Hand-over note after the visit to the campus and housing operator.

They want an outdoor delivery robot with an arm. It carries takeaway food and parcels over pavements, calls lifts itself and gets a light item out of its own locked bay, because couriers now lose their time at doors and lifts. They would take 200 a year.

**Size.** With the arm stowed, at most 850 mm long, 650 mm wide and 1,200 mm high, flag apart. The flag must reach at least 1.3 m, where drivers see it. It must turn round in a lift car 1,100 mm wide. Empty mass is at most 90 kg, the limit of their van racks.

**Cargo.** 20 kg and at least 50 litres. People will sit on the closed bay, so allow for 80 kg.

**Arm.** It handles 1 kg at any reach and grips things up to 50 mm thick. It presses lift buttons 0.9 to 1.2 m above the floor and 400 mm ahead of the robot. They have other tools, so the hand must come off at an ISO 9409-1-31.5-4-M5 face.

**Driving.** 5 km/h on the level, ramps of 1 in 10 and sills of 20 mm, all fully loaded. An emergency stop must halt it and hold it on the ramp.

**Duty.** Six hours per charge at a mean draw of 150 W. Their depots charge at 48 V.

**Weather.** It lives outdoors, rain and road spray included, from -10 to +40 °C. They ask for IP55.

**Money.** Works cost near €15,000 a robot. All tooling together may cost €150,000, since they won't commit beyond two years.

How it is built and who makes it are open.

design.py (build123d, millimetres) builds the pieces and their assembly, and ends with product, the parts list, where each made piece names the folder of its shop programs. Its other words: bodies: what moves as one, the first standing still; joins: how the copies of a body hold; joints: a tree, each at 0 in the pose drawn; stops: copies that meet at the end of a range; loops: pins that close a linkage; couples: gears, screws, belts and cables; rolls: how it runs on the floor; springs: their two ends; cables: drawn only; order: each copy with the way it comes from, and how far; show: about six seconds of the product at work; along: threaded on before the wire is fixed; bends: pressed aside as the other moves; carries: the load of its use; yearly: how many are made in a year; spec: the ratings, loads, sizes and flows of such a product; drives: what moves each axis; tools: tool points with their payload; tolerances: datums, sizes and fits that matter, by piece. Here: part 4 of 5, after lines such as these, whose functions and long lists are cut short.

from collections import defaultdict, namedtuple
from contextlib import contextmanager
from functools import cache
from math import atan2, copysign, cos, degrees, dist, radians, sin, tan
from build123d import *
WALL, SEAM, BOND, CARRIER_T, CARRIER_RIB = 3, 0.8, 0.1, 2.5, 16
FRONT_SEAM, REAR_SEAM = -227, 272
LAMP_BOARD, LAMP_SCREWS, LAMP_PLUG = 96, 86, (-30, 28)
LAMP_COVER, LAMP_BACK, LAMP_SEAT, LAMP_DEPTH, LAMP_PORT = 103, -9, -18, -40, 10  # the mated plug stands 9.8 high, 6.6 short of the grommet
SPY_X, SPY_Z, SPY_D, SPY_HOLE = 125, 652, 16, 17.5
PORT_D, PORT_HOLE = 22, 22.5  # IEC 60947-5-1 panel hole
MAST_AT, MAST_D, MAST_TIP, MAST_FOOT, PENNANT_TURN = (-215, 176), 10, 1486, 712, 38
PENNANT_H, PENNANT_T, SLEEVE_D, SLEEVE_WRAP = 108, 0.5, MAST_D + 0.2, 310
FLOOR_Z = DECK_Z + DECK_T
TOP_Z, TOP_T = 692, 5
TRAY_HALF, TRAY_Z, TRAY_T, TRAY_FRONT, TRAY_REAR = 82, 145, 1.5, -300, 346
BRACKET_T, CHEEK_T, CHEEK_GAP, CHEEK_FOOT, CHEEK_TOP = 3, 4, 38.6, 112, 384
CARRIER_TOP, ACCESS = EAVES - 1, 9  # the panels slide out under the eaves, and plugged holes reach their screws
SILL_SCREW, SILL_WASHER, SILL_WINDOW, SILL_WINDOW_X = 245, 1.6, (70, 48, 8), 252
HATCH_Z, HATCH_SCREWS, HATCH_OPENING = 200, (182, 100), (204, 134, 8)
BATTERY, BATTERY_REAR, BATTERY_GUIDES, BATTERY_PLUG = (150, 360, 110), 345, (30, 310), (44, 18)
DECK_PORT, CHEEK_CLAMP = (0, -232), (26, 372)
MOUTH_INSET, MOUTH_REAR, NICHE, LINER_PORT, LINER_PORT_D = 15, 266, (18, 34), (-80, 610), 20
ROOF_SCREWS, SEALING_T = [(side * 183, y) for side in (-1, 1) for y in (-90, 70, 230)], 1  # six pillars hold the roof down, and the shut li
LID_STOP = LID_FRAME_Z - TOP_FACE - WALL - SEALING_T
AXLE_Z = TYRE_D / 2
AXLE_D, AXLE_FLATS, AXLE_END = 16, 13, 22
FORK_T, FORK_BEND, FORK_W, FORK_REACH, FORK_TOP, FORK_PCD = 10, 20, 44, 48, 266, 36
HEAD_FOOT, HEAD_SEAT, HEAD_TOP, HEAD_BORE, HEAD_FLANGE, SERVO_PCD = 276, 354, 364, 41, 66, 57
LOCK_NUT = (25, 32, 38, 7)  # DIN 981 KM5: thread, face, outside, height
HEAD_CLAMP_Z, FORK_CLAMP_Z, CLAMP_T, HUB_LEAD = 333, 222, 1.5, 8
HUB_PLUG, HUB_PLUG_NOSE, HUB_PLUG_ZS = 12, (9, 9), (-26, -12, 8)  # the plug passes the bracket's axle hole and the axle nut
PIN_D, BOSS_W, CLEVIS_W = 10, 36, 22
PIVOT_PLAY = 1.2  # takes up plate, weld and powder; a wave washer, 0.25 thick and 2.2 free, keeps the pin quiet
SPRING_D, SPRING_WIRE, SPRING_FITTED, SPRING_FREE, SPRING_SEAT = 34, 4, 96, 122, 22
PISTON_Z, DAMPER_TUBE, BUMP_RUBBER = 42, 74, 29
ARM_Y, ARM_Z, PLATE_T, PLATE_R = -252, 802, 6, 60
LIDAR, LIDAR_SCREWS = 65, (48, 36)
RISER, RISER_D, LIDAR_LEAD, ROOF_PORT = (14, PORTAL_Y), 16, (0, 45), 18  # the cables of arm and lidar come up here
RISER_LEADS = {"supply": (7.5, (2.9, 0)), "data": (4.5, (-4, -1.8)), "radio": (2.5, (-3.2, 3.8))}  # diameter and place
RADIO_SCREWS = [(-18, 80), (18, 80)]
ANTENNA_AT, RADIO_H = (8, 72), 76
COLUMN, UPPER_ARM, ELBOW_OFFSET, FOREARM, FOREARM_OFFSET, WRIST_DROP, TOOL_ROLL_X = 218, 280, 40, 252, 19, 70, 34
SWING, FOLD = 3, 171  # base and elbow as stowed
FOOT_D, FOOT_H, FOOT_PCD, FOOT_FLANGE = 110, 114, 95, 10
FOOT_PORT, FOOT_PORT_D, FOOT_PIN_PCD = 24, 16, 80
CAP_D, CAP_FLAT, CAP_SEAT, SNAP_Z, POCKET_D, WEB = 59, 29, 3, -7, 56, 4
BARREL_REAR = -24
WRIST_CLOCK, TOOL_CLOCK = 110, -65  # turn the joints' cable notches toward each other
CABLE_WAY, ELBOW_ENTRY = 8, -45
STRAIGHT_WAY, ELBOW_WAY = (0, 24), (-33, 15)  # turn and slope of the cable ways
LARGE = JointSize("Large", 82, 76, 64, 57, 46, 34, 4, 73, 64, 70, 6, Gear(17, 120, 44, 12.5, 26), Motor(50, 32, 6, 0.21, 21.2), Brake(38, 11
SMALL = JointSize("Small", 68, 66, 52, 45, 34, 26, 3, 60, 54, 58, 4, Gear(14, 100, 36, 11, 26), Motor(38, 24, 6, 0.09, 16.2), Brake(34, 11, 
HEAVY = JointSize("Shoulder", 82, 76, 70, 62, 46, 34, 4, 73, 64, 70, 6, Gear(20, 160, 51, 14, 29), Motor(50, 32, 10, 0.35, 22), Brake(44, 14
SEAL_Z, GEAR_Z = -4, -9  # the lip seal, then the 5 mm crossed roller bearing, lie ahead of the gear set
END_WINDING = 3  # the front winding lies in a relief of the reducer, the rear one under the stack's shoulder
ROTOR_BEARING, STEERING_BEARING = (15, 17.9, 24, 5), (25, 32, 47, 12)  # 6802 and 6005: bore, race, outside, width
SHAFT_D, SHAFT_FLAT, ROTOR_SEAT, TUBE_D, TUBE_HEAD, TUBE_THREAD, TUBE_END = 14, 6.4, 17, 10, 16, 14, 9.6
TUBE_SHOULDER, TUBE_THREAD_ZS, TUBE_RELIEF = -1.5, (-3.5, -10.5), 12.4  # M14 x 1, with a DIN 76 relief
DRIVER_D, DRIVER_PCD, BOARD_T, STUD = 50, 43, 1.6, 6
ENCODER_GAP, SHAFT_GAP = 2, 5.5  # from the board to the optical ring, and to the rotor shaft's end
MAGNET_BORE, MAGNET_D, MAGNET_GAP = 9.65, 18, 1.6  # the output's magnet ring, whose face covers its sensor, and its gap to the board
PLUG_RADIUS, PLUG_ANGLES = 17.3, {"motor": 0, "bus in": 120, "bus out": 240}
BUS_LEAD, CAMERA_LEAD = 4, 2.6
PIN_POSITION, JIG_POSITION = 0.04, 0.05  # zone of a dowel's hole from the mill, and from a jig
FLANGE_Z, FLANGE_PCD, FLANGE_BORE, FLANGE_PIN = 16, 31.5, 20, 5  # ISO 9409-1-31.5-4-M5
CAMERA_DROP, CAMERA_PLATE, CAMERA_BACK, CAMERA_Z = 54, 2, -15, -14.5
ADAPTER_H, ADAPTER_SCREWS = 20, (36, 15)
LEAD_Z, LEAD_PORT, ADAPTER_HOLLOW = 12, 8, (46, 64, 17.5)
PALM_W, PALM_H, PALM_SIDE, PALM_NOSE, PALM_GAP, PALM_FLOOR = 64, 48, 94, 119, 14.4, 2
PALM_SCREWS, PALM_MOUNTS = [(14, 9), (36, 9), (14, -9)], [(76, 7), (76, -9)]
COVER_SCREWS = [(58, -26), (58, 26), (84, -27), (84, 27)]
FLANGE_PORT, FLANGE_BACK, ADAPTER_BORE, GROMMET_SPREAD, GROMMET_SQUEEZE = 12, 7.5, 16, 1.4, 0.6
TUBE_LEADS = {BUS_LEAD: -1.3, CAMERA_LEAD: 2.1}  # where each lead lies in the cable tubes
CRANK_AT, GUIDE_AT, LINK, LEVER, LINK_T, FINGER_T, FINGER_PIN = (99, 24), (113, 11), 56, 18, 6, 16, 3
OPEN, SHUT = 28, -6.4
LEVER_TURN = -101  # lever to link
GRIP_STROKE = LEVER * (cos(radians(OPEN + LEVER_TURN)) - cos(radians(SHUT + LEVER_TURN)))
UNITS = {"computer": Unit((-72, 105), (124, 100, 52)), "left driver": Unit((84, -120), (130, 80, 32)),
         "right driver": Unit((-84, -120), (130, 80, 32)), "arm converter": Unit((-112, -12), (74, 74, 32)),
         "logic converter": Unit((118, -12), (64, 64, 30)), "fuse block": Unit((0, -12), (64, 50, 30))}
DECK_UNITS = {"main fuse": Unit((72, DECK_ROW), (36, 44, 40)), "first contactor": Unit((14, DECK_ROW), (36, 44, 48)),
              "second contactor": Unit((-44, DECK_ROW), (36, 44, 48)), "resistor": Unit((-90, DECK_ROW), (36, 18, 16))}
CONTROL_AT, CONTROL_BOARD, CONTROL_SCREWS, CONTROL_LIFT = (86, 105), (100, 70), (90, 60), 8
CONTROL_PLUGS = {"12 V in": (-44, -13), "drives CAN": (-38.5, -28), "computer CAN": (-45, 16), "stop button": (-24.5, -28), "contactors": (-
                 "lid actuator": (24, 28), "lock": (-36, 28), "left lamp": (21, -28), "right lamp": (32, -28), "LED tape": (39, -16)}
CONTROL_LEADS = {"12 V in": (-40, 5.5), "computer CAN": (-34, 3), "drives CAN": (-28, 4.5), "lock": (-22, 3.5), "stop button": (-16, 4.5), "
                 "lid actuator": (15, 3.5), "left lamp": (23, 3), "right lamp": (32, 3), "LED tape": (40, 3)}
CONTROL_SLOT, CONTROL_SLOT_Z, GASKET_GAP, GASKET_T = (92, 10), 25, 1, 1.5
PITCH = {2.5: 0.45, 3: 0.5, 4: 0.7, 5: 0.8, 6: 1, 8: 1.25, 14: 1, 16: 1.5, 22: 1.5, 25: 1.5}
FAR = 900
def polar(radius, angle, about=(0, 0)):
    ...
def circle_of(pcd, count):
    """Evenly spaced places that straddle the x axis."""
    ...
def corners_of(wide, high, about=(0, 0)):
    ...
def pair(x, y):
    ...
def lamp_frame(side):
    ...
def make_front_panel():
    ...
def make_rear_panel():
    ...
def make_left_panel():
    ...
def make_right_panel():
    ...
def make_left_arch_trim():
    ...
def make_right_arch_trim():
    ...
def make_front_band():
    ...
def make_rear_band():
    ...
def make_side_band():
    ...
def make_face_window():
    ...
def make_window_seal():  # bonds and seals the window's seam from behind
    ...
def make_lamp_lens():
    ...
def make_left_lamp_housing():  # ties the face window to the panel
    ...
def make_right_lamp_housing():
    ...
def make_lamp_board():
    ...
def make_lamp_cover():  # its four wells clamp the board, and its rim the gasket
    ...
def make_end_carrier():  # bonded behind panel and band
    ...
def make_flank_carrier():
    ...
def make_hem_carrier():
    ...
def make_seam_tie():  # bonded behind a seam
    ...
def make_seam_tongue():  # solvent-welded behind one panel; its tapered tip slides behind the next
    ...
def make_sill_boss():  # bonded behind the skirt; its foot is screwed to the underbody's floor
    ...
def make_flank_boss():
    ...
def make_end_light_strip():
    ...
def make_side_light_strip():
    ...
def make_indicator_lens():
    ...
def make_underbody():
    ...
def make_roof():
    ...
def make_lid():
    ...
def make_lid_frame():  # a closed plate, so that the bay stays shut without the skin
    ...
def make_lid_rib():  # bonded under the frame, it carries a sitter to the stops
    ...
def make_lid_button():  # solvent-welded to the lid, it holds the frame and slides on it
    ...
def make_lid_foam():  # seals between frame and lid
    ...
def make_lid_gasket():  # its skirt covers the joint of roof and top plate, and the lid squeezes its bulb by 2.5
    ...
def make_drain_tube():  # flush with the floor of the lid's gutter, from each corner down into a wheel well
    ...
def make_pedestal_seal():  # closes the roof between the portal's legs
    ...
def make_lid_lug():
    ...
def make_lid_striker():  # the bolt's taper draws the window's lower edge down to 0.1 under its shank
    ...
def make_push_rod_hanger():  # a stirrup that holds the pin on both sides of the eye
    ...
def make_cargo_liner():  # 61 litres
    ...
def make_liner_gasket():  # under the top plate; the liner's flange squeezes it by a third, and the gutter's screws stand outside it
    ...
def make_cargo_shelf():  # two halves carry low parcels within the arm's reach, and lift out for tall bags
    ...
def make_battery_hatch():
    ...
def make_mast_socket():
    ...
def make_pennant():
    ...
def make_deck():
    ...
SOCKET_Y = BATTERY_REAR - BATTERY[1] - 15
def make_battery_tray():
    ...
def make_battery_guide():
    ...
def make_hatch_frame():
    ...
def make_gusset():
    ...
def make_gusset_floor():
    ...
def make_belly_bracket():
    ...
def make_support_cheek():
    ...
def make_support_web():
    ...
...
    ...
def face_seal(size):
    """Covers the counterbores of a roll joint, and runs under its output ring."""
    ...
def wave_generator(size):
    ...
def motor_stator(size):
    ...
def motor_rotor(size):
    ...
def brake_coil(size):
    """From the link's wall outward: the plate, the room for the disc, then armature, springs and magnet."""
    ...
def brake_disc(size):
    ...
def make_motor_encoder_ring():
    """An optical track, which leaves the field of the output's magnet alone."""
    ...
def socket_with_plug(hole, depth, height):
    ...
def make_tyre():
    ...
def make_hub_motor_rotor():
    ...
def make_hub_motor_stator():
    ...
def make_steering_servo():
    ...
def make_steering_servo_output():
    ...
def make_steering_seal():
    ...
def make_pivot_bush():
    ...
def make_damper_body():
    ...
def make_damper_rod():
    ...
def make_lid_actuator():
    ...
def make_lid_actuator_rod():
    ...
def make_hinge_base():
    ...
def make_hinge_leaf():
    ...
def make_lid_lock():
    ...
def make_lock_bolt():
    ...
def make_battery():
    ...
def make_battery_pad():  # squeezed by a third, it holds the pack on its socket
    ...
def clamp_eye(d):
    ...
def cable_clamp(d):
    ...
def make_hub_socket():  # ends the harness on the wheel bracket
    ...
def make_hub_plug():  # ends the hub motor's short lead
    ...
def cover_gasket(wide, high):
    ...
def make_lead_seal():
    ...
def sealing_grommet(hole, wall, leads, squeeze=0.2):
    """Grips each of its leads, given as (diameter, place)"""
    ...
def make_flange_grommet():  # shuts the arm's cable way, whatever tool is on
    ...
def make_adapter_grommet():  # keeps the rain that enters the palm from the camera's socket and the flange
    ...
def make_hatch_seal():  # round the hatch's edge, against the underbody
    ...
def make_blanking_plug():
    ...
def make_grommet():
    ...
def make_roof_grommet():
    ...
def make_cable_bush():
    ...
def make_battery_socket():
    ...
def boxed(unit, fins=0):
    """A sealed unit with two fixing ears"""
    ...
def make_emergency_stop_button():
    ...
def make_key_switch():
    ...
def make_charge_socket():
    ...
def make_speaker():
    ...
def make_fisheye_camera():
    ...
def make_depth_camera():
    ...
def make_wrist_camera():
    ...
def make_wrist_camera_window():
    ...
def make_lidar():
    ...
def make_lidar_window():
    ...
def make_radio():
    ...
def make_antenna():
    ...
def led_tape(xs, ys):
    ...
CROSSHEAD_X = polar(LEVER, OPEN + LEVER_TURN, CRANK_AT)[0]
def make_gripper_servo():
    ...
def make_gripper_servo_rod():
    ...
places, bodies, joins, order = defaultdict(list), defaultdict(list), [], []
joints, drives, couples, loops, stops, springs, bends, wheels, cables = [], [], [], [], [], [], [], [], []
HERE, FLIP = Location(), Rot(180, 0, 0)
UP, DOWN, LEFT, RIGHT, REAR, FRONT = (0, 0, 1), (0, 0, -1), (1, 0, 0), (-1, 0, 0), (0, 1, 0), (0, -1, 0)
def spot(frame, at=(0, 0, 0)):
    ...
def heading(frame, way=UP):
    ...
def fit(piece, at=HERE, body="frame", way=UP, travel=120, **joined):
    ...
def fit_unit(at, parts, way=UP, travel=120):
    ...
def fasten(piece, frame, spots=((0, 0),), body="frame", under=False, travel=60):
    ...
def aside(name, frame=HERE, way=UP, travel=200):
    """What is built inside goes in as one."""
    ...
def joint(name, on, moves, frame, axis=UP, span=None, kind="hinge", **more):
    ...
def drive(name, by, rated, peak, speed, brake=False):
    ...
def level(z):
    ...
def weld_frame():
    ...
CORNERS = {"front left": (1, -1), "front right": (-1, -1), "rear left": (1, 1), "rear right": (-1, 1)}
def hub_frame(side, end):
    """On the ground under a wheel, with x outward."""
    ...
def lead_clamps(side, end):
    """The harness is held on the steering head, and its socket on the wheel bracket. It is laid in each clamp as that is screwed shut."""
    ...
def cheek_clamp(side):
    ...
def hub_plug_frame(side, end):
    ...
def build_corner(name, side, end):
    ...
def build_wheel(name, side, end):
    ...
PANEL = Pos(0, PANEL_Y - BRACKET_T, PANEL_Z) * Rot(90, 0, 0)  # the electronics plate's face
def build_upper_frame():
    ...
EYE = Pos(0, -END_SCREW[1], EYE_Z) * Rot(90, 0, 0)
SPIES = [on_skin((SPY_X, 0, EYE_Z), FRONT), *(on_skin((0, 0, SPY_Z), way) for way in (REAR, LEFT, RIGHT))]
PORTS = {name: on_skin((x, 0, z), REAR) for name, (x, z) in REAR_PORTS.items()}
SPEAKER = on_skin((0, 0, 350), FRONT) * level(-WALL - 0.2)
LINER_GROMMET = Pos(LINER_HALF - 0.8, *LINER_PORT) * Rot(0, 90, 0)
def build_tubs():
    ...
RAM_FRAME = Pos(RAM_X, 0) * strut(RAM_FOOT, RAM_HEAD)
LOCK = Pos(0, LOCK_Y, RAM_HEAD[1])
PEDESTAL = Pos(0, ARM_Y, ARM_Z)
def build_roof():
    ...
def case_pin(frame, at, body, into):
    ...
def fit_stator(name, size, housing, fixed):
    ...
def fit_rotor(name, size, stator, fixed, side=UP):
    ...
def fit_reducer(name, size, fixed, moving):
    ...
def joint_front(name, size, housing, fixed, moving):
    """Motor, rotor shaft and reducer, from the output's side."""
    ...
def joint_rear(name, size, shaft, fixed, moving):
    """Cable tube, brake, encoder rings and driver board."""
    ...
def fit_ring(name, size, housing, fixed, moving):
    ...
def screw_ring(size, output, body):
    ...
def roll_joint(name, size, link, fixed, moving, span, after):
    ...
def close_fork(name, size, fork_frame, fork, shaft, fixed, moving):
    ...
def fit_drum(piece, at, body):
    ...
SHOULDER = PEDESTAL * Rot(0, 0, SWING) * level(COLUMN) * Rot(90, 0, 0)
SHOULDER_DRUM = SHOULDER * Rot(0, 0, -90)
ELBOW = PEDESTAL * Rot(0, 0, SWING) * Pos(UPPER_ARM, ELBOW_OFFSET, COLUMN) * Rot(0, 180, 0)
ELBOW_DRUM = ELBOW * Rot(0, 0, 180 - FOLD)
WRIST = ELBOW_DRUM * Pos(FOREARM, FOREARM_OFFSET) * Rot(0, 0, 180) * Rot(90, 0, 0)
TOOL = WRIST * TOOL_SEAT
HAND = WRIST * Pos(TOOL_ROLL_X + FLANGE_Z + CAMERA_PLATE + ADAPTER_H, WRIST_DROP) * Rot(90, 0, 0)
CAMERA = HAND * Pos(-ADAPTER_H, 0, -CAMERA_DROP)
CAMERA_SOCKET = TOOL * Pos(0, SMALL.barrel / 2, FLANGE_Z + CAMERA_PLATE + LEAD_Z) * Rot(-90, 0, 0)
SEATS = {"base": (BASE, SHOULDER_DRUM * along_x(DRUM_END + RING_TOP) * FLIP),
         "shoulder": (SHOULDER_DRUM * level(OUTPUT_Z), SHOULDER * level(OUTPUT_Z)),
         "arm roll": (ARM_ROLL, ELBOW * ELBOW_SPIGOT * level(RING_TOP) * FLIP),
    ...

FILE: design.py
def build_hand():
    with aside("tool flange", TOOL, travel=120):
        flange = fit("Tool flange", TOOL, "hand")
        fit("Flange grommet", TOOL * level(FLANGE_BACK) * FLIP, "hand", press=flange)
    screw_ring(SMALL, TOOL, "hand")
    fit("Dowel 5x12", TOOL * Pos(FLANGE_PCD / 2, 0, FLANGE_Z - 6), "hand", press=flange)
    with aside("wrist camera", TOOL):
        fit_unit(CAMERA, [("Wrist camera", "hand"), ("Wrist camera window", "hand")])
        fit("Camera bracket", CAMERA, "hand")
        fasten("Countersunk screw M3x5", CAMERA * CAMERA_SEAT.location, CAMERA_SCREWS, "hand")
    with aside("adapter", TOOL):
        adapter = fit("Gripper adapter", TOOL * level(FLANGE_Z + CAMERA_PLATE), "hand")
        fit("Camera socket", CAMERA_SOCKET, "hand", glue=adapter)
        fit("Adapter grommet", TOOL * level(FLANGE_Z + CAMERA_PLATE + ADAPTER_H), "hand", press=adapter)
    # The faces of flange, camera bracket and adapter, and these screws, go together with anaerobic sealant
    fasten("Cap screw M5x16", TOOL * level(FLANGE_Z + CAMERA_PLATE + 7), circle_of(FLANGE_PCD, 4), "hand")
    fit("Gripper body", HAND, "hand", LEFT)
    fasten("Cap screw M3x10", HAND * Plane.YZ.offset(4).location, corners_of(*ADAPTER_SCREWS), "hand", travel=130)
    sides, pins = {"left": HAND, "right": HAND * FLIP}, {}
    outer = FINGER_T / 2 + 0.2 + LINK_T

    def links(lower):
        for side, frame in sides.items():
            top = (side == "left") != lower
            for kind, pivot in (("crank", CRANK_AT), ("guide", GUIDE_AT)):
                at, body, way = frame * Pos(*pivot) * Rot(0, 0, OPEN), f"{side} {kind}", UP if side == "left" else DOWN
                plate = fit(f"Finger {kind}", at * level(outer - LINK_T if top else -outer), body, way, 45, press=pins.get(body, []))
                if lower:
                    ends = [(LINK, 0)] + [polar(LEVER, LEVER_TURN)] * (kind == "crank")
                    pins[body] = [fit("Dowel 3x45", at * level(-22.5), body, way, 50, press=plate),
                                  *(fit("Dowel 3x28", at * Pos(*end, -14), body, way, 45, press=plate) for end in ends)]

    links(lower=True)
    with aside("gripper drive", HAND, travel=40):
        servo = fit_unit(HAND, [("Gripper servo", "hand"), ("Gripper servo rod", "crosshead")])
        fit("Crosshead", HAND * Pos(CROSSHEAD_X, 0), "crosshead", LEFT)
    for side in (1, -1):
        fasten("Countersunk screw M3x8", HAND * Rot(90 * side, 0, 0) * level(PALM_W / 2), [(x, side * z) for x, z in PALM_SCREWS], "hand")
    joint("gripper", "hand", "crosshead", HAND * Pos(CROSSHEAD_X, 0), RIGHT, [0, GRIP_STROKE], "slide")
    for side, frame in sides.items():
        knuckle = frame * Pos(*polar(LINK, OPEN, GUIDE_AT))
        finger = fit("Finger", knuckle, f"{side} finger", UP if side == "left" else DOWN, 30)
        fit("Finger pad", knuckle * Pos(32, -2.8) * Rot(90, 0, 0), f"{side} finger", LEFT, glue=finger)
        joint(f"{side} crank", "hand", f"{side} crank", frame * Pos(*CRANK_AT))
        joint(f"{side} guide", "hand", f"{side} guide", frame * Pos(*GUIDE_AT))
        joint(f"{side} finger", f"{side} crank", f"{side} finger", frame * Pos(*polar(LINK, OPEN, CRANK_AT)))
        loops.append({"between": [f"{side} finger", f"{side} guide"], "at": spot(knuckle), "axis": heading(frame)})
        loops.append({"between": ["crosshead", f"{side} crank"], "type": "slot", "at": spot(frame, polar(LEVER, OPEN + LEVER_TURN, CRANK_AT)),
                      "axis": heading(frame), "along": heading(frame, REAR)})
    links(lower=False)
    fit("Gripper cover", HAND, "hand", travel=30)
    fasten("Countersunk screw M3x16", HAND * level(PALM_H / 2), COVER_SCREWS, "hand")
    stops.extend({"joint": "gripper", "at": end, "between": servo} for end in (0, GRIP_STROKE))
    drive("gripper", servo, 200, 260, 12, True)  # its brake is a self-locking screw


def build_arm():
    # The controller keeps the arm's limits. Stowed, the arm is in its own way:
    # an axis has its whole range once these have moved, but nothing locks it
    raised, straight = {"shoulder": 90}, {"elbow": FOLD}
    for at in FOOT_PINS:
        case_pin(PEDESTAL, at, "frame", "Pedestal plate-1")
    foot = fit("Arm foot", PEDESTAL)
    fit("Arm socket", PEDESTAL * Pos(0, FOOT_D / 2 - 0.8, FOOT_PORT) * Rot(-90, 0, 0), travel=30, glue=foot)
    fasten("Cap screw M6x16", PEDESTAL * level(FOOT_FLANGE), circle_of(FOOT_PCD, 4), travel=130)
    roll_joint("base", LARGE, foot, "frame", "shoulder", [-175 - SWING, 175 - SWING], raised)
    with aside("shoulder"):
        stator = fit_stator("shoulder", HEAVY, fit_drum("Shoulder drum", SHOULDER_DRUM, "shoulder"), "shoulder")
        fit_reducer("shoulder", HEAVY, "shoulder", "upper arm")
    screw_ring(LARGE, SEATS["base"][1], "shoulder")
    fork = fit("Shoulder fork", SHOULDER, "upper arm", LEFT)
    shaft = fit_rotor("shoulder", HEAVY, stator, "shoulder", DOWN)
    fit("Bearing cartridge", SEATS["shoulder"][0] * level(levels(HEAVY).shield), "shoulder", DOWN, 50)
    close_fork("shoulder", HEAVY, SHOULDER, fork, shaft, "shoulder", "upper arm")
    joint("shoulder", "shoulder", "upper arm", SHOULDER, UP, [-15, 195], after=straight)
    roll_joint("arm roll", LARGE, "Shoulder fork-1", "upper arm", "elbow link", [-265, 85], raised | straight)
    elbow_fork = fit("Elbow fork", ELBOW, "elbow link", RIGHT)
    screw_ring(LARGE, SEATS["arm roll"][1], "elbow link")
    with aside("forearm", ELBOW * Rot(0, 0, ELBOW_ENTRY), RIGHT):
        shaft = joint_front("elbow", LARGE, fit_drum("Forearm", ELBOW_DRUM, "forearm"), "forearm", "elbow link")
    close_fork("elbow", LARGE, ELBOW, elbow_fork, shaft, "forearm", "elbow link")
    joint("elbow", "elbow link", "forearm", ELBOW, UP, [0, FOLD + 55])
    roll_joint("forearm roll", SMALL, "Forearm-1", "forearm", "wrist fork", [-265, 85], straight)
    with aside("wrist", WRIST, RIGHT, 320):
        housing = fit_drum("Wrist housing", WRIST, "wrist")
        shaft = joint_front("wrist pitch", SMALL, housing, "wrist", "wrist fork")
        close_fork("wrist pitch", SMALL, WRIST, fit("Wrist fork", WRIST, "wrist fork", LEFT), shaft, "wrist", "wrist fork")
        joint("wrist pitch", "wrist fork", "wrist", WRIST, UP, [0, 205], after=straight)
        joint_rear("tool roll", SMALL, joint_front("tool roll", SMALL, housing, "wrist", "hand"), "wrist", "hand")
        fit("Cap gasket", WRIST * Pos(BARREL_REAR, WRIST_DROP) * Rot(0, -90, 0), "wrist")
        fit("Wrist cap", WRIST * Pos(BARREL_REAR - 2, WRIST_DROP) * Rot(0, -90, 0), "wrist", snap=housing)
        fit_ring("tool roll", SMALL, housing, "wrist", "hand")
        joint("tool roll", "wrist", "hand", TOOL, UP, [-175, 175], after=straight | {"wrist pitch": 180})
        build_hand()
    screw_ring(SMALL, SEATS["forearm roll"][1], "wrist fork")


def finish():
    with aside("radio", PEDESTAL, REAR, 100):
        fit("Radio", PEDESTAL, way=[(0, -8.5, 0), (0, 0, -90)], glue=fit("Radio housing", PEDESTAL))
        fit("Antenna", PEDESTAL * Pos(*ANTENNA_AT, RADIO_H))
    fasten("Tapping screw 2.9x13", PEDESTAL * level(-PLATE_T), RADIO_SCREWS, under=True, travel=25)
    mast = fit("Mast", Pos(*MAST_AT, MAST_FOOT), glue="Mast socket-1")
    fit("Pennant", Pos(*MAST_AT, MAST_TIP) * Rot(0, 0, PENNANT_TURN) * Rot(90, 0, 0) * level(-PENNANT_T - SLEEVE_D / 2), way=REAR, glue=mast)
    fit("Battery", Pos(0, BATTERY_REAR, TRAY_Z + TRAY_T), way=REAR, travel=420)
    hatch = Pos(0, TRAY_REAR + BRACKET_T, HATCH_Z) * Rot(-90, 0, 0)
    with aside("hatch", hatch):
        plate = fit("Battery hatch", hatch)
        fit("Battery pad", hatch, way=DOWN, glue=plate)
        fit("Hatch seal", hatch, glue=plate)
    fasten("Button screw M5x10", hatch * level(BRACKET_T), corners_of(*HATCH_SCREWS))


def copies(piece, shape):
    return [at * shape for at in places[piece]]


weld_frame()
for corner, (x_side, y_end) in CORNERS.items():
    build_corner(corner, x_side, y_end)
build_upper_frame()
build_tubs()
for corner, (x_side, y_end) in CORNERS.items():
    build_wheel(corner, x_side, y_end)
build_roof()
build_arm()
finish()


# ---------------------------------------------------------------- wiring
# A lead is drawn as one sheath, which holds both poles and its signal cores

def via(body, frame, *marks):
    """Marks of a cable's way: (place, direction) in a frame."""
    return [[body, spot(frame, at), heading(frame, tuple(Vector(way).normalized()))] for at, way in marks]


def backward(marks):
    return [[body, at, [-v for v in way]] for body, at, way in marks[::-1]]


def lay(d, *stretches, finish="black rubber"):
    cables.append({"d": d, "finish": finish, "through": sum(stretches, [])})


def run(*marks):
    return via("frame", HERE, *marks)


def terminal(key, x=0, top=False, z=16):
    """A lead as it leaves a unit on the electronics plate."""
    (u, v), (_, high, _), side = *UNITS[key], 1 if top else -1
    return via("frame", PANEL, ((u + x, v + side * high / 2, z), (0, side, 0)))


def from_control(name, *stretches):
    """A lead from its plug on the control board out through the cover's seal."""
    (u, v), (x, d), z = CONTROL_PLUGS[name], CONTROL_LEADS[name], CONTROL_SLOT_Z
    lay(d, via("frame", PANEL * Pos(*CONTROL_AT), ((u + 2, v, CONTROL_LIFT + BOARD_T), UP), ((x, -39, z), FRONT), ((x, -45, z), FRONT)), *stretches)


def on_deck(key, at, way):
    """A lead as it leaves a unit on the deck."""
    return via("frame", Pos(*DECK_UNITS[key].at, FLOOR_Z), (at, way))


def clamped(body, frame, way):
    """A lead through the eye of a cable clamp."""
    eye = (frame * Pos(0, *clamp_eye(HUB_LEAD))).position
    return via(body, HERE, *((tuple(eye + Vector(way) * along), way) for along in (-5, 5)))


def from_battery(start, x, y):
    """A lead from the battery's socket up through the deck's grommet."""
    x, y, z = DECK_PORT[0] + x, DECK_PORT[1] + y, TRAY_Z + 24
    return run(((start, SOCKET_Y - 15, z), FRONT), ((start, y + 60, z), FRONT), ((x, y, z + 60), UP), ((x, y, FLOOR_Z + 30), UP))


def wire_supply():
    power = {"finish": "orange rubber"}
    lay(11, from_battery(6, 5, -3), run(((38, -262, 372), (4, -3, 0))), backward(on_deck("main fuse", (0, 0, 40), UP)), **power)
    for one, other in (("main fuse", "first contactor"), ("first contactor", "second contactor")):
        lay(11, on_deck(one, (-22, 0, 20), RIGHT), on_deck(other, (22, 0, 20), RIGHT), **power)
    lay(4, on_deck("second contactor", (-22, 0, 6), RIGHT), on_deck("resistor", (9, 0, 6), RIGHT), **power)
    lay(11, on_deck("second contactor", (0, 0, 48), UP), backward(terminal("fuse block", z=20)), **power)
    for side, driver in ((1, "left driver"), (-1, "right driver")):
        lay(9, terminal("fuse block", 22 * side), backward(terminal(driver, -54 * side, True)), **power)
    lay(7.5, via("frame", PANEL, ((-32, 4, 16), RIGHT), ((-75, 4, 16), RIGHT)), **power)
    lay(5, on_deck("main fuse", (15, 0, 40), UP), run(((100, -256, 410), (0.2, 0.6, 1))), backward(terminal("logic converter", -16, z=22)), **power)
    lay(5.5, terminal("logic converter", 14, True, 10), run(((105, -211, 534), RIGHT), ((0, -211, 522), RIGHT)), backward(terminal("computer", 48, z=10)))
    from_control("12 V in", run(((68, -224, 528), LEFT)), backward(terminal("logic converter", -26, True, 20)))
    from_control("computer CAN", run(((36, -238, 532), RIGHT)), via("frame", PANEL, ((-10, 66, 30), RIGHT)))
    from_control("drives CAN", run(((58, -240, 515), DOWN)), backward(terminal("left driver", -26, True)))
    from_control("contactors", run(((70, -262, 480), (-0.4, -0.4, -1))), backward(on_deck("first contactor", (0, -8, 48), UP)))
    lay(4, on_deck("first contactor", (-22, -8, 40), RIGHT), on_deck("second contactor", (22, -8, 40), RIGHT))
    lay(4.5, via("frame", PANEL, ((19, -140, 12), RIGHT), ((-19, -140, 12), RIGHT)))
    lay(3, terminal("right driver", 16, True, 22), backward(terminal("arm converter", 32, z=22)))

def wire_corners():
    for name, (side, end) in CORNERS.items():
        driver, arm, fork, hub = name.split()[1] + " driver", f"{name} swing arm", f"{name} fork", hub_frame(side, end)

        def way(*marks):
            return run(*(((side * x, y, z), (side * u, v, w)) for (x, y, z), (u, v, w) in marks))

        if end < 0:  # tall arches take the suspension's travel
            to_wheel = terminal(driver, side * 52) + way(((146, -248, 301), (0.5, -1, 0)), ((172, -290, 350), (0.2, 0, 1)), ((184, -254, 408), REAR))
            to_servo = terminal(driver, side * 38) + way(((128, -244, 304), (0.4, -1, 0)), ((150, -280, 350), (0.1, 0, 1)), ((172, -280, 470), (0.3, 0, 1)), ((208, -236, 512), (0.6, 1, 0)))
        else:  # along the flank, and in a wave down to the swing arm
            to_wheel = (terminal(driver, side * 36, True, 22) + way(((148, -226, 435), LEFT), ((188, -196, 435), REAR), ((200, -128, 425), REAR))
                        + clamped("frame", cheek_clamp(side), REAR) + way(((195, 80, 383), REAR), ((188, 154, 420), REAR)))
            to_servo = terminal(driver, side * 6, True, 10) + way(((112, -212, 431), LEFT), ((158, -212, 431), LEFT), ((177, -192, 431), REAR), ((177, -110, 425), REAR),
                                                                  ((195, -26, 408), REAR), ((200, 60, 404), REAR), ((218, 120, 465), (0, 0.4, 1)), ((224, 170, 512), REAR))
        out, clamp, tip = side * end, lead_clamps(side, end)[0], -FORK_REACH - AXLE_END
        # 152 mm hang in one bow between clamp and socket
        bow = via(arm, hub, ((-39, out * 37, 311), (0, out * 2, -1)), ((-46, out * 59, 276), (-0.3, 0, -1)), ((-54, out * 40, 244), (-0.3, -out * 1.8, -1)))
        axle = via(fork, hub, ((tip - 9, -out * 29, AXLE_Z + 46), (-1, -out * 0.2, -0.4)), ((tip - 29, -out * 20, AXLE_Z + 24), (-0.1, out * 0.7, -0.9)), ((tip, 0, AXLE_Z), LEFT))
        plug, _, socket = (via(fork, hub_plug_frame(side, end), ((0, 0, z), DOWN)) for z in HUB_PLUG_ZS)
        lay(HUB_LEAD, to_wheel, clamped(arm, clamp, heading(clamp, (-out, 0, 0))), bow, socket)
        lay(HUB_LEAD, plug, axle)
        lay(6, to_servo, via(arm, hub, ((0, 0, HEAD_TOP + 88), DOWN)))


def wire_shell():
    def flank(side, z, x=200):
        return run(((side * 165, -244, z), (side, 0, 0)), ((side * x, -190, z), REAR))

    def to_rear(side, z, x=200):
        return flank(side, z, x) + run(((side * x, 285, z), REAR), ((side * 150, 328, z), (-side, 0, 0)))

    def into_bay(z):
        return flank(1, LINER_PORT[1] + z, 204) + via("frame", LINER_GROMMET, ((-z, -20, 22), REAR), ((-z, 0, 2), DOWN), ((-z, 0, -5), DOWN))

    for side, plug, x in ((1, "left lamp", 112), (-1, "right lamp", 100)):
        from_control(plug, run(((x, -268, 505), (side - 1, -1, -0.5))), via("frame", lamp_frame(side), ((*LAMP_PLUG, LAMP_DEPTH - 3), UP), ((*LAMP_PLUG, LAMP_SEAT - BOARD_T), UP)))
    from_control("stop button", run(((90, -254, 536), LEFT)), to_rear(1, 548, 208), via("frame", PORTS["stop"], ((-10, 0, -26), LEFT)))
    for port, d, side, rise in (("switch", 3.5, -1, from_battery(-28, -4, 7) + run(((-18, -242, 380), (-0.3, -0.2, 1)), ((-60, -248, 440), (-1, 0, 1)))),
                                ("charge", 7, 1, from_battery(-14, -6, -3) + run(((0, -262, 385), (0.5, -0.5, 1)), ((90, -284, 450), (1, 0, 1))))):
        lay(d, rise, to_rear(side, 532, 208), run(((side * 90, 338, 460), DOWN)), via("frame", PORTS[port], ((0, 10, -20), FRONT)))
    # The data line enters at the front tape's right end, and runs once round the body: front, left, rear, right
    from_control("LED tape", run(((118, -250, 530), (-0.5, -1, 0)), ((60, -284, 552), RIGHT), ((-130, -284, 580), (-1, 0, 0.3)), ((-206, -256, 640), UP), ((-232, FRONT_SEAM - 14, 678), RIGHT)))
    for side, y in ((1, FRONT_SEAM), (1, -FRONT_SEAM), (-1, -FRONT_SEAM)):  # plugged links from tape to tape
        lay(2, run(((side * 232, y - 20, 678), (-side, 0, 0)), ((side * 214, y, 678), REAR), ((side * 232, y + 20, 678), (side, 0, 0))))
    from_control("lock", run(((66, -242, 534), FRONT), ((80, -258, 570), (0.5, 0, 1))), into_bay(4), run(((152, -140, 650), (-0.3, -0.5, 1))), via("frame", LOCK, ((22, 0, -2), RIGHT)))
    from_control("lid actuator", run(((103, -241, 536), FRONT), ((116, -256, 570), (0.5, 0, 1))), into_bay(-4), run(((164, -66, 606), REAR), ((170, 60, 590), REAR), ((156, 108, 566), (-0.5, 1, 0))),
                 via("lid actuator", RAM_FRAME, ((0, -30, 30), REAR)))
    lay(4, terminal("computer", 50, True, 38), run(((-16, -275, 668), FRONT)), via("frame", EYE, ((0, 0, -3), UP)))
    lay(2.5, terminal("computer", 20, z=36), run(((-50, -290, 440), DOWN)), via("frame", SPEAKER, ((0, 0, -18), UP)))
    for spy, x, way in zip(SPIES, (42, -46, 34, -54), (run(((40, -270, 672), LEFT), ((126, -295, 645), FRONT)), to_rear(-1, 664) + run(((-90, 326, 610), LEFT), ((-20, 308, 640), LEFT)),
                                                     run(((0, -258, 676), LEFT)) + flank(1, 664) + run(((196, -30, SPY_Z), REAR)), flank(-1, 656) + run(((-196, -30, SPY_Z), REAR)))):
        lay(2.5, terminal("computer", x, True, 34), way, via("frame", spy, ((0, 0, -15), UP)))
    lay(4, terminal("computer", 56, True, 12), via("frame", PEDESTAL, ((*LIDAR_LEAD, -112), UP), ((*LIDAR_LEAD, -100), UP), ((0, LIDAR / 2, -87), FRONT)))


def wire_arm():
    def riser(name, start, end):
        d, (x, y) = RISER_LEADS[name]
        lay(d, start, via("frame", PEDESTAL * Pos(*RISER), ((x, y, -114), UP), ((x, y, 0), UP)), via("frame", PEDESTAL, end), finish="#d8d9db plastic")

    def from_socket(x):
        return via("frame", PEDESTAL, ((x, 40.2, FOOT_PORT), FRONT), ((x, 10, 65), UP))

    def plug(name, body, which):
        """A lead as it leaves a joint's board. The one that passes the tube first runs round it in a loop, which takes the joint's turn."""
        marks = [((PLUG_RADIUS - 3, 0, 2.1), (-1, 0, 0.2))]
        if (which == "bus in") == (name in ("elbow", "wrist pitch")):
            marks = [((PLUG_RADIUS - 3, -7, 2.1), RIGHT), ((-2, -10, 5.5), (-1, 0, 0.1)), ((-13, -1, 6), REAR), ((-6, 6, 5.8), (1, -0.3, -0.3))]
        return via(body, SEATS[name][0] * level(board[name] - BOARD_T) * FLIP * Rot(0, 0, PLUG_ANGLES[which]), *marks)

    def tube(name, body, x):
        """From the board's side to the output's."""
        return via(body, SEATS[name][1], ((0, x, board[name] - 0.5), UP), ((0, x, WEB - 1), UP))

    def cheek(body, frame, way, x):
        return via(body, frame * Rot(0, 0, way[0]), ((11, x, 36), LEFT)) + via(body, frame * cable_way(*way), ((0, x, 0), UP), ((0, x, 42), UP))

    def ways(x):
        """From each joint's board to the next one's."""
        return [tube("base", "shoulder", x) + via("shoulder", SHOULDER_DRUM, ((40, x, -14.5), (-1, 0, -0.4)), ((28, x, -17.8), (-1, 0, -0.6)),
                                                  ((25.3, x, -23), DOWN), ((24.8, x, -43), DOWN), ((17, x, -47.8), RIGHT)),
                tube("shoulder", "upper arm", x) + cheek("upper arm", SHOULDER, STRAIGHT_WAY, x),
                tube("arm roll", "elbow link", x) + backward(tube("elbow", "elbow link", x) + cheek("elbow link", ELBOW, ELBOW_WAY, x)),
                via("forearm", ELBOW_DRUM * Rot(0, 0, FOREARM_CLOCK), ((17, x, -37), LEFT), ((25.3, x, -32), UP))
                + via("forearm", ELBOW_DRUM, ((26, 12 + x, -17), (1, 0, 0.3)), ((46, 12 + x, -15.5), LEFT)),
                tube("forearm roll", "wrist fork", x) + backward(tube("wrist pitch", "wrist fork", x) + cheek("wrist fork", WRIST, STRAIGHT_WAY, x)[:2]
                                                                 + via("wrist fork", WRIST * cable_way(*STRAIGHT_WAY), ((0, x, 28), UP))),
                via("wrist", WRIST * Rot(0, 0, WRIST_CLOCK), ((17, x, -37), LEFT), ((25.3, x, -32), UP)) + via("wrist", WRIST * WRIST_WAY, ((-x, 0, 2), UP), ((-x, 0, 20), UP))
                + via("wrist", SEATS["tool roll"][0], ((24.8, x, board["tool roll"] - 3), DOWN), ((17, x, -62.5), RIGHT)),
                tube("tool roll", "hand", x) + via("hand", TOOL, *(((0, x * GROMMET_SPREAD, z), UP) for z in (FLANGE_BACK - 1, FLANGE_Z)))]

    stators = list(zip(SEATS, ("frame", "shoulder", "upper arm", "forearm", "forearm", "wrist", "wrist")))
    sizes = dict(zip(SEATS, (LARGE, HEAVY, LARGE, LARGE, SMALL, SMALL, SMALL)))
    board = {name: levels(size).driver for name, size in sizes.items()}
    riser("supply", terminal("arm converter", -32, True) + run(((-144, -214, 656), UP), ((-120, -212, 682), LEFT), ((-75, -200, 685), (1, 0.6, 0)), ((-10, -187, 662), LEFT)),
          ((7.5, RISER[1] + 2, FOOT_PORT - 5), (-1, 0, 1)))
    leaving = [from_socket(-2)] + [plug(*stator, "bus out") + way for stator, way in zip(stators, ways(TUBE_LEADS[BUS_LEAD]))]
    for start, end in zip(leaving, [backward(plug(*stator, "bus in")) for stator in stators] + [via("hand", HAND, ((-5, 0, 0), LEFT), ((9, 0, 0), LEFT))]):
        lay(BUS_LEAD, start, end)  # the gripper's lead has a round sheath; the others are loose 1.3 mm cores, drawn as one bundle
    for name, body in stators:
        z, r = levels(sizes[name]), sizes[name].motor.lead
        lay(3, via(body, SEATS[name][0], ((r, 0, z.winding + 0.5), DOWN), ((r, 0, z.shield - 3), DOWN), ((24.6, 1, z.driver - 1), DOWN), ((PLUG_RADIUS - 3, 2, z.driver - 3.5), (-1, 0, 1))))
        lay(1.2, via(body, SEATS[name][0], ((*polar(sizes[name].brake.d / 2, -17), z.brake + 4), (1, 0, -1)), ((24, -6, z.driver - 1), DOWN),
                     ((PLUG_RADIUS - 3, -6, z.driver - 2.5), (-1, 0, 1))))
    riser("data", terminal("computer", 44, True, 8) + run(((-22, -200, 685), (0.3, 1, 0)), ((-4, -186, 674), LEFT)), ((3, RISER[1] - 3, FOOT_PORT - 8.5), (-0.6, 0, 1)))
    lay(CAMERA_LEAD, from_socket(3), *ways(TUBE_LEADS[CAMERA_LEAD]), via("hand", CAMERA_SOCKET, ((0, 0, -25), UP), ((0, 0, -15), UP)))
    lay(3.5, via("hand", CAMERA_SOCKET, ((5, 0, 6), LEFT)), via("hand", CAMERA, ((-6, 30, -2), DOWN)))
    riser("radio", terminal("computer", 36, True, 8) + run(((-30, -200, 685), REAR), ((-2, -179, 672), LEFT)), ((16, 74, 34), UP))
    lay(2.5, terminal("computer", -50), backward(terminal("arm converter", -4, True)))


wire_supply()
wire_corners()
wire_shell()
wire_arm()

if __name__ == "__main__":
    assembly = Compound(children=[
        *copies("Deck", make_deck()),  # Deck
        *copies("Clinch nut M5", clinch_nut(5, 8.7)),  # Clinch nut M5
        *copies("Battery guide", make_battery_guide()),  # Battery guide
        *copies("Battery tray", make_battery_tray()),  # Battery tray
        *copies("Hatch frame", make_hatch_frame()),  # Hatch frame
        *copies("Belly bracket", make_belly_bracket()),  # Belly bracket
        *copies("Gusset", make_gusset()),  # Gusset
        *copies("Gusset floor", make_gusset_floor()),  # Gusset floor
        *copies("Support cheek", make_support_cheek()),  # Support cheek
        *copies("Support web", make_support_web()),  # Support web
        *copies("Swing arm", make_swing_arm()),  # Swing arm
        *copies("Pivot bush", make_pivot_bush()),  # Pivot bush
        *copies("Steering shaft", make_steering_shaft()),  # Steering shaft
        *copies("Steering bearing inner ring", inner_ring(STEERING_BEARING)),  # Steering bearing inner ring
        *copies("Steering bearing outer ring", outer_ring(STEERING_BEARING)),  # Steering bearing outer ring
        *copies("Steering seal", make_steering_seal()),  # Steering seal
        *copies("Steering lock nut", make_steering_lock_nut()),  # Steering lock nut
        *copies("Steering servo", make_steering_servo()),  # Steering servo
        *copies("Steering servo output", make_steering_servo_output()),  # Steering servo output
        *copies("Cap screw M4x12", screw("ISO4762", 4, 12)),  # Cap screw M4x12
        *copies("Wheel bracket", make_wheel_bracket()),  # Wheel bracket
        *copies("Countersunk screw M5x16", screw("ISO10642", 5, 16)),  # Countersunk screw M5x16
        *copies("Damper body", make_damper_body()),  # Damper body
        *copies("Damper rod", make_damper_rod()),  # Damper rod
        *copies("Suspension spring", make_suspension_spring()),  # Suspension spring
        *copies("Bump rubber", ring(8, 21, 0, BUMP_RUBBER)),  # Bump rubber
        *copies("Pivot pin", make_pivot_pin()),  # Pivot pin
        *copies("E-clip 8", clip(8, 16, 1, 7)),  # E-clip 8
        *copies("Pin wave washer", ring(PIN_D + 0.3, 15.8, 0, PIVOT_PLAY)),  # Pin wave washer
        *copies("Damper pin", make_damper_pin()),  # Damper pin
        *copies("Post", make_post()),  # Post
        *copies("Button screw M6x16", screw("ISO7380", 6, 16)),  # Button screw M6x16
        *copies("Electronics plate", make_electronics_plate()),  # Electronics plate
        *copies("Clinch nut M4", clinch_nut(4, 7.9)),  # Clinch nut M4
        *copies("Computer", boxed(UNITS["computer"], 13)),  # Computer
        *copies("Wheel motor driver", boxed(UNITS["left driver"], 13)),  # Wheel motor driver
        *copies("Main fuse", boxed(DECK_UNITS["main fuse"])),  # Main fuse
        *copies("Fuse block", boxed(UNITS["fuse block"])),  # Fuse block
        *copies("Converter 24 V", boxed(UNITS["arm converter"], 7)),  # Converter 24 V
        *copies("Converter 12 V", boxed(UNITS["logic converter"], 6)),  # Converter 12 V
        *copies("Contactor", boxed(DECK_UNITS["first contactor"])),  # Contactor
        *copies("Precharge resistor", boxed(DECK_UNITS["resistor"], 3)),  # Precharge resistor
        *copies("Standoff M3x8", standoff(3, 5.5, CONTROL_LIFT, 5)),  # Standoff M3x8
        *copies("Control board", make_control_board()),  # Control board
        *copies("Button screw M3x6", screw("ISO7380", 3, 6)),  # Button screw M3x6
        *copies("Control cover", make_control_cover()),  # Control cover
        *copies("Control gasket", cover_gasket(*CONTROL_COVER.size[:2])),  # Control gasket
        *copies("Lead seal", make_lead_seal()),  # Lead seal
        *copies("Button screw M4x10", screw("ISO7380", 4, 10)),  # Button screw M4x10
        *copies("Button screw M4x12", screw("ISO7380", 4, 12)),  # Button screw M4x12
        *copies("Grommet", make_grommet()),  # Grommet
        *copies("Cable clamp", cable_clamp(HUB_LEAD)),  # Cable clamp
        *copies("Socket clamp", cable_clamp(HUB_PLUG)),  # Socket clamp
        *copies("Hub socket", make_hub_socket()),  # Hub socket
        *copies("Hub plug", make_hub_plug()),  # Hub plug
        *copies("Battery socket", make_battery_socket()),  # Battery socket
        *copies("Underbody", make_underbody()),  # Underbody
        *copies("Washer M5", ring(5.3, 10, 0, 1)),  # Washer M5
        *copies("Button screw M5x10", screw("ISO7380", 5, 10)),  # Button screw M5x10
        *copies("Cargo liner", make_cargo_liner()),  # Cargo liner
        *copies("Liner gasket", make_liner_gasket()),  # Liner gasket
        *copies("Liner grommet", sealing_grommet(LINER_PORT_D, WALL, [(3.5, at) for at in pair(4, 0)])),  # Liner grommet
        *copies("Cargo shelf", make_cargo_shelf()),  # Cargo shelf
        *copies("Hub motor stator", make_hub_motor_stator()),  # Hub motor stator
        *copies("Hub motor rotor", make_hub_motor_rotor()),  # Hub motor rotor
        *copies("Tyre", make_tyre()),  # Tyre
        *copies("Rim ring", make_rim_ring()),  # Rim ring
        *copies("Countersunk screw M4x10", screw("ISO10642", 4, 10)),  # Countersunk screw M4x10
        *copies("Wheel cover", make_wheel_cover()),  # Wheel cover
        *copies("Centre cap", make_centre_cap()),  # Centre cap
        *copies("Axle nut", make_axle_nut()),  # Axle nut
        *copies("Top plate", make_top_plate()),  # Top plate
        *copies("Roof grommet", make_roof_grommet()),  # Roof grommet
        *copies("Pedestal leg", make_pedestal_leg()),  # Pedestal leg
        *copies("Pedestal portal", make_pedestal_portal()),  # Pedestal portal
        *copies("Button screw M5x16", screw("ISO7380", 5, 16)),  # Button screw M5x16
        *copies("Lidar", make_lidar()),  # Lidar
        *copies("Lidar window", make_lidar_window()),  # Lidar window
        *copies("Cap screw M3x10", screw("ISO4762", 3, 10)),  # Cap screw M3x10
        *copies("Mast socket", make_mast_socket()),  # Mast socket
        *copies("Button screw M8x16", screw("ISO7380", 8, 16)),  # Button screw M8x16
        *copies("Lid lock", make_lid_lock()),  # Lid lock
        *copies("Lock bolt", make_lock_bolt()),  # Lock bolt
        *copies("Push rod hanger", make_push_rod_hanger()),  # Push rod hanger
        *copies("Lid actuator", make_lid_actuator()),  # Lid actuator
        *copies("Lid actuator rod", make_lid_actuator_rod()),  # Lid actuator rod
        *copies("Push rod pin", make_push_rod_pin()),  # Push rod pin
        *copies("E-clip 5", clip(5, 11, 0.7, 4.3)),  # E-clip 5
        *copies("Carrier spacer", ring(5.5, 12, 0, TOP_Z - CARRIER_TOP)),  # Carrier spacer
        *copies("Roof", make_roof()),  # Roof
        *copies("Sealing washer", ring(4, 9, 0, SEALING_T)),  # Sealing washer
        *copies("Lid stop", standoff(4, 7, LID_STOP, 10)),  # Lid stop
        *copies("Drain tube", make_drain_tube()),  # Drain tube
        *copies("Pedestal seal", make_pedestal_seal()),  # Pedestal seal
        *copies("Riser grommet", sealing_grommet(ROOF_PORT, WALL, RISER_LEADS.values())),  # Riser grommet
        *copies("Front panel", make_front_panel()),  # Front panel
        *copies("Left lamp housing", make_left_lamp_housing()),  # Left lamp housing
        *copies("Lamp lens", make_lamp_lens()),  # Lamp lens
        *copies("Lamp board", make_lamp_board()),  # Lamp board
        *copies("Lamp gasket", cover_gasket(LAMP_COVER, LAMP_COVER)),  # Lamp gasket
        *copies("Lamp cover", make_lamp_cover()),  # Lamp cover
        *copies("Lamp grommet", sealing_grommet(LAMP_PORT, 2, [(3, (0, 0))])),  # Lamp grommet
        *copies("Window seal", make_window_seal()),  # Window seal
        *copies("Right lamp housing", make_right_lamp_housing()),  # Right lamp housing
        *copies("Face window", make_face_window()),  # Face window
        *copies("Speaker", make_speaker()),  # Speaker
        *copies("End carrier", make_end_carrier()),  # End carrier
        *copies("Front band", make_front_band()),  # Front band
        *copies("Depth camera", make_depth_camera()),  # Depth camera
        *copies("Tapping screw 4.2x16", screw("TAPPING", 4.2, 16)),  # Tapping screw 4.2x16
        *copies("Fisheye camera", make_fisheye_camera()),  # Fisheye camera
        *copies("Hem carrier", make_hem_carrier()),  # Hem carrier
        *copies("Seam tie", make_seam_tie()),  # Seam tie
        *copies("End light strip", make_end_light_strip()),  # End light strip
        *copies("Indicator lens", make_indicator_lens()),  # Indicator lens
        *copies("End LED tape", led_tape((-FAR, FAR), (-FAR, FRONT_SEAM - 10))),  # End LED tape
        *copies("Rear panel", make_rear_panel()),  # Rear panel
        *copies("Rear band", make_rear_band()),  # Rear band
        *copies("Emergency stop button", make_emergency_stop_button()),  # Emergency stop button
        *copies("Panel nut", nut(PORT_D, 27, 5)),  # Panel nut
        *copies("Key switch", make_key_switch()),  # Key switch
        *copies("Charge socket", make_charge_socket()),  # Charge socket
        *copies("Left panel", make_left_panel()),  # Left panel
        *copies("Flank boss", make_flank_boss()),  # Flank boss
        *copies("Sill boss", make_sill_boss()),  # Sill boss
        *copies("Sill washer", ring(4.3, 12, 0, SILL_WASHER)),  # Sill washer
        *copies("Seam tongue", make_seam_tongue()),  # Seam tongue
        *copies("Flank carrier", make_flank_carrier()),  # Flank carrier
        *copies("Side band", make_side_band()),  # Side band
        *copies("Side light strip", make_side_light_strip()),  # Side light strip
        *copies("Side LED tape", led_tape((0, FAR), (FRONT_SEAM + 10, -FRONT_SEAM - 10))),  # Side LED tape
        *copies("Blanking plug", make_blanking_plug()),  # Blanking plug
        *copies("Right panel", make_right_panel()),  # Right panel
        *copies("Tapping screw 4.2x25", screw("TAPPING", 4.2, 25)),  # Tapping screw 4.2x25
        *copies("Left arch trim", make_left_arch_trim()),  # Left arch trim
        *copies("Right arch trim", make_right_arch_trim()),  # Right arch trim
        *copies("Lid gasket", make_lid_gasket()),  # Lid gasket
        *copies("Lid frame", make_lid_frame()),  # Lid frame
        *copies("Lid rib", make_lid_rib()),  # Lid rib
        *copies("Lid foam", make_lid_foam()),  # Lid foam
        *copies("Lid button", make_lid_button()),  # Lid button
        *copies("Hinge spacer", ring(4.3, 8, 0, WALL)),  # Hinge spacer
        *copies("Hinge base", make_hinge_base()),  # Hinge base
        *copies("Hinge leaf", make_hinge_leaf()),  # Hinge leaf
        *copies("Lid lug", make_lid_lug()),  # Lid lug
        *copies("Countersunk screw M3x8", screw("ISO10642", 3, 8)),  # Countersunk screw M3x8
        *copies("Countersunk screw M3x6", screw("ISO10642", 3, 6)),  # Countersunk screw M3x6
        *copies("Lid striker", make_lid_striker()),  # Lid striker
        *copies("Lid", make_lid()),  # Lid
        *copies("Pedestal plate", make_pedestal_plate()),  # Pedestal plate
        *copies("Cable bush", make_cable_bush()),  # Cable bush
        *copies("Arm foot", make_arm_foot()),  # Arm foot
        *copies("Arm socket", socket_with_plug(FOOT_PORT_D, 14, 21)),  # Arm socket
        *copies("Dowel 3x8", dowel(3, 8)),  # Dowel 3x8
        *copies("Cap screw M6x16", screw("ISO4762", 6, 16)),  # Cap screw M6x16
        *copies("Large roll housing", make_large_roll_housing()),  # Large roll housing
        *copies("Large motor stator", motor_stator(LARGE)),  # Large motor stator
        *copies("Rotor shaft", make_rotor_shaft()),  # Rotor shaft
        *copies("Large motor rotor", motor_rotor(LARGE)),  # Large motor rotor
        *copies("Rotor bearing inner ring", inner_ring(ROTOR_BEARING)),  # Rotor bearing inner ring
        *copies("Rotor bearing outer ring", outer_ring(ROTOR_BEARING)),  # Rotor bearing outer ring
        *copies("Large reducer case", reducer_case(LARGE)),  # Large reducer case
        *copies("Large reducer output", reducer_output(LARGE)),  # Large reducer output
        *copies("Large wave generator", wave_generator(LARGE)),  # Large wave generator
        *copies("Large lip seal", lip_seal(LARGE)),  # Large lip seal
        *copies("Large face seal", face_seal(LARGE)),  # Large face seal
        *copies("Cap screw M3x25", screw("ISO4762", 3, 25)),  # Cap screw M3x25
        *copies("Cable tube", make_cable_tube()),  # Cable tube
        *copies("Wave washer", ring(19, 23.8, 0, 0.5)),  # Wave washer
        *copies("Large brake coil", brake_coil(LARGE)),  # Large brake coil
        *copies("Large brake disc", brake_disc(LARGE)),  # Large brake disc
        *copies("Shoulder motor stator", motor_stator(HEAVY)),  # Shoulder motor stator
        *copies("Shoulder motor rotor", motor_rotor(HEAVY)),  # Shoulder motor rotor
        *copies("Shoulder reducer case", reducer_case(HEAVY)),  # Shoulder reducer case
        *copies("Shoulder reducer output", reducer_output(HEAVY)),  # Shoulder reducer output
        *copies("Shoulder wave generator", wave_generator(HEAVY)),  # Shoulder wave generator
        *copies("Shoulder lip seal", lip_seal(HEAVY)),  # Shoulder lip seal
        *copies("Shoulder brake coil", brake_coil(HEAVY)),  # Shoulder brake coil
        *copies("Shoulder brake disc", brake_disc(HEAVY)),  # Shoulder brake disc
        *copies("Shoulder rotor shaft", make_shoulder_rotor_shaft()),  # Shoulder rotor shaft
        *copies("Shoulder cable tube", make_shoulder_cable_tube()),  # Shoulder cable tube
        *copies("Shoulder cover", make_shoulder_cover()),  # Shoulder cover
        *copies("Bearing cartridge", make_bearing_cartridge()),  # Bearing cartridge
        *copies("Standoff M2.5x12", standoff(2.5, 4, standoff_length(LARGE), STUD)),  # Standoff M2.5x12
        *copies("Standoff M2.5x15", standoff(2.5, 4, standoff_length(HEAVY), STUD)),  # Standoff M2.5x15
        *copies("Motor encoder ring", make_motor_encoder_ring()),  # Motor encoder ring
        *copies("Output encoder ring", ring(MAGNET_BORE, MAGNET_D, MAGNET_GAP, SHAFT_GAP - 0.5)),  # Output encoder ring
        *copies("Joint driver board", make_joint_driver_board()),  # Joint driver board
        *copies("Button screw M2.5x6", screw("ISO7380", 2.5, 6)),  # Button screw M2.5x6
        *copies("Cap screw M3x30", screw("ISO4762", 3, 30)),  # Cap screw M3x30
        *copies("Large output ring", make_large_output_ring()),  # Large output ring
        *copies("Cap screw M4x10", screw("ISO4762", 4, 10)),  # Cap screw M4x10
        *copies("Shoulder drum", make_shoulder_drum()),  # Shoulder drum
        *copies("Drum seal", ring(POCKET_D + 1, 64, -1.9, 0)),  # Drum seal
        *copies("Countersunk screw M3x12", screw("ISO10642", 3, 12)),  # Countersunk screw M3x12
        *copies("Shoulder fork", make_shoulder_fork()),  # Shoulder fork
        *copies("Cap gasket", ring(POCKET_D + 0.2, CAP_D, 0, 1.5)),  # Cap gasket
        *copies("Joint cap", make_joint_cap()),  # Joint cap
        *copies("Elbow fork", make_elbow_fork()),  # Elbow fork
        *copies("Forearm", make_forearm()),  # Forearm
        *copies("Small roll housing", make_small_roll_housing()),  # Small roll housing
        *copies("Small motor stator", motor_stator(SMALL)),  # Small motor stator
        *copies("Small motor rotor", motor_rotor(SMALL)),  # Small motor rotor
        *copies("Small reducer case", reducer_case(SMALL)),  # Small reducer case
        *copies("Small reducer output", reducer_output(SMALL)),  # Small reducer output
        *copies("Small wave generator", wave_generator(SMALL)),  # Small wave generator
        *copies("Small lip seal", lip_seal(SMALL)),  # Small lip seal
        *copies("Small face seal", face_seal(SMALL)),  # Small face seal
        *copies("Small brake coil", brake_coil(SMALL)),  # Small brake coil
        *copies("Small brake disc", brake_disc(SMALL)),  # Small brake disc
        *copies("Small output ring", make_small_output_ring()),  # Small output ring

        *copies("Wrist housing", make_wrist_housing()),  # Wrist housing
        *copies("Wrist fork", make_wrist_fork()),  # Wrist fork
        *copies("Wrist cap", make_wrist_cap()),  # Wrist cap
        *copies("Tool flange", make_tool_flange()),  # Tool flange
        *copies("Flange grommet", make_flange_grommet()),  # Flange grommet
        *copies("Adapter grommet", make_adapter_grommet()),  # Adapter grommet
        *copies("Dowel 5x12", dowel(5, 12)),  # Dowel 5x12
        *copies("Wrist camera", make_wrist_camera()),  # Wrist camera
        *copies("Wrist camera window", make_wrist_camera_window()),  # Wrist camera window
        *copies("Camera bracket", make_camera_bracket()),  # Camera bracket
        *copies("Countersunk screw M3x5", screw("ISO10642", 3, 5)),  # Countersunk screw M3x5
        *copies("Gripper adapter", make_gripper_adapter()),  # Gripper adapter
        *copies("Camera socket", socket_with_plug(LEAD_PORT, 15, 10)),  # Camera socket
        *copies("Cap screw M5x16", screw("ISO4762", 5, 16)),  # Cap screw M5x16
        *copies("Gripper body", make_gripper_body()),  # Gripper body
        *copies("Finger crank", make_finger_crank()),  # Finger crank
        *copies("Dowel 3x45", dowel(3, 45)),  # Dowel 3x45
        *copies("Dowel 3x28", dowel(3, 28)),  # Dowel 3x28
        *copies("Finger guide", make_finger_guide()),  # Finger guide
        *copies("Gripper servo", make_gripper_servo()),  # Gripper servo
        *copies("Gripper servo rod", make_gripper_servo_rod()),  # Gripper servo rod
        *copies("Crosshead", make_crosshead()),  # Crosshead
        *copies("Finger", make_finger()),  # Finger
        *copies("Finger pad", make_finger_pad()),  # Finger pad
        *copies("Gripper cover", make_gripper_cover()),  # Gripper cover
        *copies("Countersunk screw M3x16", screw("ISO10642", 3, 16)),  # Countersunk screw M3x16
        *copies("Radio housing", make_radio_housing()),  # Radio housing
        *copies("Radio", make_radio()),  # Radio
        *copies("Antenna", make_antenna()),  # Antenna
        *copies("Tapping screw 2.9x13", screw("TAPPING", 2.9, 13)),  # Tapping screw 2.9x13
        *copies("Mast", dowel(MAST_D, MAST_TIP - MAST_FOOT)),  # Mast
        *copies("Pennant", make_pennant()),  # Pennant
        *copies("Battery", make_battery()),  # Battery
        *copies("Battery hatch", make_battery_hatch()),  # Battery hatch
        *copies("Battery pad", make_battery_pad()),  # Battery pad
        *copies("Hatch seal", make_hatch_seal()),  # Hatch seal
    ])


def made(material, finish, *names, **more):
    return {name: {"folder": name.lower().replace(" ", "_"), "material": material, "finish": finish, **more} for name in names}


def bought(what, finish, grams, *threads, **more):
    return {"bought": what, "finish": finish, "grams": grams, **({"threads": sum(threads, [])} if threads else {}), **more}


def thread(d, start, end, at=((0, 0),), on=Plane.XY, male=False):
    return [{"male": male, "d": d, "pitch": PITCH[d], "from": spot(on.location, (*place, start)), "to": spot(on.location, (*place, end))} for place in at]


def pin_holes(*groups, zone=PIN_POSITION):
    """Close positions for the dowel holes at (frame, places)."""
    return {"features": [{"at": spot(frame, at), "position": zone} for frame, spots in groups for at in spots]}


def joint_parts(size, grams):
    # The gear maker builds its flat set (50 x 11, 60 x 12.5 or 70 x 14) and a 5 mm thin crossed roller bearing into a case to this drawing
    reducer = f"flat strain wave reducer size {size.gear.size}, ratio {size.gear.ratio}, hollow, with crossed roller output bearing, case {size.reducer} x {size.gear.case} made to order"
    motor = (f"frameless BLDC motor {size.motor.stator} x {size.motor.stack}, {size.motor.stack + 2 * END_WINDING} over its windings, 24 V, {size.motor.torque} N m, "
             "with winding thermistor")
    brake = f"slim power-off brake {size.brake.d} x {size.brake.length}, 24 V, {size.brake.torque} N m"
    return {f"{size.name} reducer case": bought(reducer, "steel", grams[0]),
            f"{size.name} reducer output": bought(reducer, "steel", grams[1], thread(size.output_screw, 0, -8.5, circle_of(size.output_pcd, size.screws)),
                                                  thread(TUBE_THREAD, TUBE_SHOULDER, GEAR_Z - 2)),
            f"{size.name} wave generator": bought(reducer, "steel", grams[2]),
            f"{size.name} motor stator": bought(motor, "copper", grams[3]),
            f"{size.name} motor rotor": bought(motor, "blackened steel", grams[4]),
            f"{size.name} brake coil": bought(brake, "blackened steel", grams[5]),
            f"{size.name} brake disc": bought(brake, "steel", grams[6]),
            f"{size.name} lip seal": bought(f"radial lip seal {size.output} x {size.output + 4} x 3", "black rubber", 2, material="rubber NBR")}


WHITE, ARM_WHITE, BLUE, CHARCOAL = "#f2f3f4 plastic", "#e6e7e8 paint", "#1e9fe6 anodised aluminium", "#3a3c3e plastic"
HUB_MOTOR = "hub motor 48 V 150 W, 6 N m, with Hall sensors, encoder and 8 N m power-off brake, IP65"
STEERING_SERVO = "servo gearmotor 48 V 60 W, planetary 50:1, 12 N m, with absolute encoder and CAN driver, IP65"
COIL_OVER = f"coil-over damper 160 x 48 with progressive bump rubber and dual-rate spring set, {SPRING_FREE} free: 14 N/mm once the helper has closed by 15 mm at 45 N"
LID_RAM = "electric linear actuator 12 V, 200 N, 100 mm stroke, self-locking, with potentiometer and 300 N overload clutch"
LID_BOLT = "servo bolt lock 12 V with tapered bolt and Hall sensor"
SEALED_BEARING = "ball bearing 6005-2RS, 25 x 47 x 12, sealed on both sides"
GRIP_SERVO = "linear servo actuator 24 V, 200 N, 11 mm stroke, self-locking, with encoder and CAN driver, IP65"
LIDAR_UNIT, WRIST_CAMERA = "360 degree lidar Livox Mid-360, 12 V 6.5 W", "depth camera RealSense D435, USB"

product = {
    "name": "Outdoor delivery robot with arm",
    "yearly": 200,
    "pieces": {
        **made("ASA", WHITE, "Front panel", "Rear panel", "Left panel", "Right panel", "Roof", "Lid"),
        **made("ASA", CHARCOAL, "Underbody", "Left arch trim", "Right arch trim", "Seam tie", "Seam tongue", "Lid button"),
        **made("ASA", "#151515 plastic", "Wheel cover"),
        **made("PC", "#161718 plastic", "Front band", "Rear band", "Side band", "Face window"),
        **made("acrylic", "#ffffff plastic", "End light strip", "Side light strip", "Lamp lens"),
        **made("acrylic", "#f4f01a plastic", "Indicator lens"),
        **made("HDPE", "#9a9da0 plastic", "Cargo liner"),
        **made("PA12", "black plastic", "Left lamp housing", "Right lamp housing", "End carrier", "Flank carrier", "Hem carrier", "Flank boss", "Control cover",
               "Lamp cover", "Sill boss"),
        **made("ASA", "#e6e7e8 plastic", "Joint cap"),
        **made("PA12", ARM_WHITE, "Wrist cap", "Shoulder cover", "Radio housing"),
        **made("mild steel S235", "black paint", "Deck", "Battery tray", "Hatch frame", "Belly bracket", "Gusset", "Gusset floor", "Support cheek", "Support web", "Battery guide"),
        **made("structural steel S355", "black paint", "Wheel bracket"),
        **made("stainless steel 304", "stainless steel", "Lid lug", "Lid striker", "Push rod hanger"),
        **made("stainless steel 304", ARM_WHITE, "Pedestal plate"),
        **made("stainless steel 303", "stainless steel", "Pivot pin", "Damper pin", "Push rod pin", "Rotor shaft", "Shoulder rotor shaft", "Pedestal leg", "Crosshead"),
        **made("stainless steel 303", "stainless steel", "Steering shaft", threads=thread(LOCK_NUT[0], 0.5, LOCK_NUT[3] + 0.5, on=Plane.XY.offset(HEAD_SEAT - FORK_TOP), male=True)),
        **made("aluminium 5052-H32", "aluminium", "Top plate", "Electronics plate", "Lid frame", "Cargo shelf"),
        **made("aluminium 5052-H32", "#3a3c3e paint", "Battery hatch"),
        **made("aluminium 6063-T6", "aluminium", "Lid rib"),
        **made("aluminium 5052-H32", ARM_WHITE, "Camera bracket"),
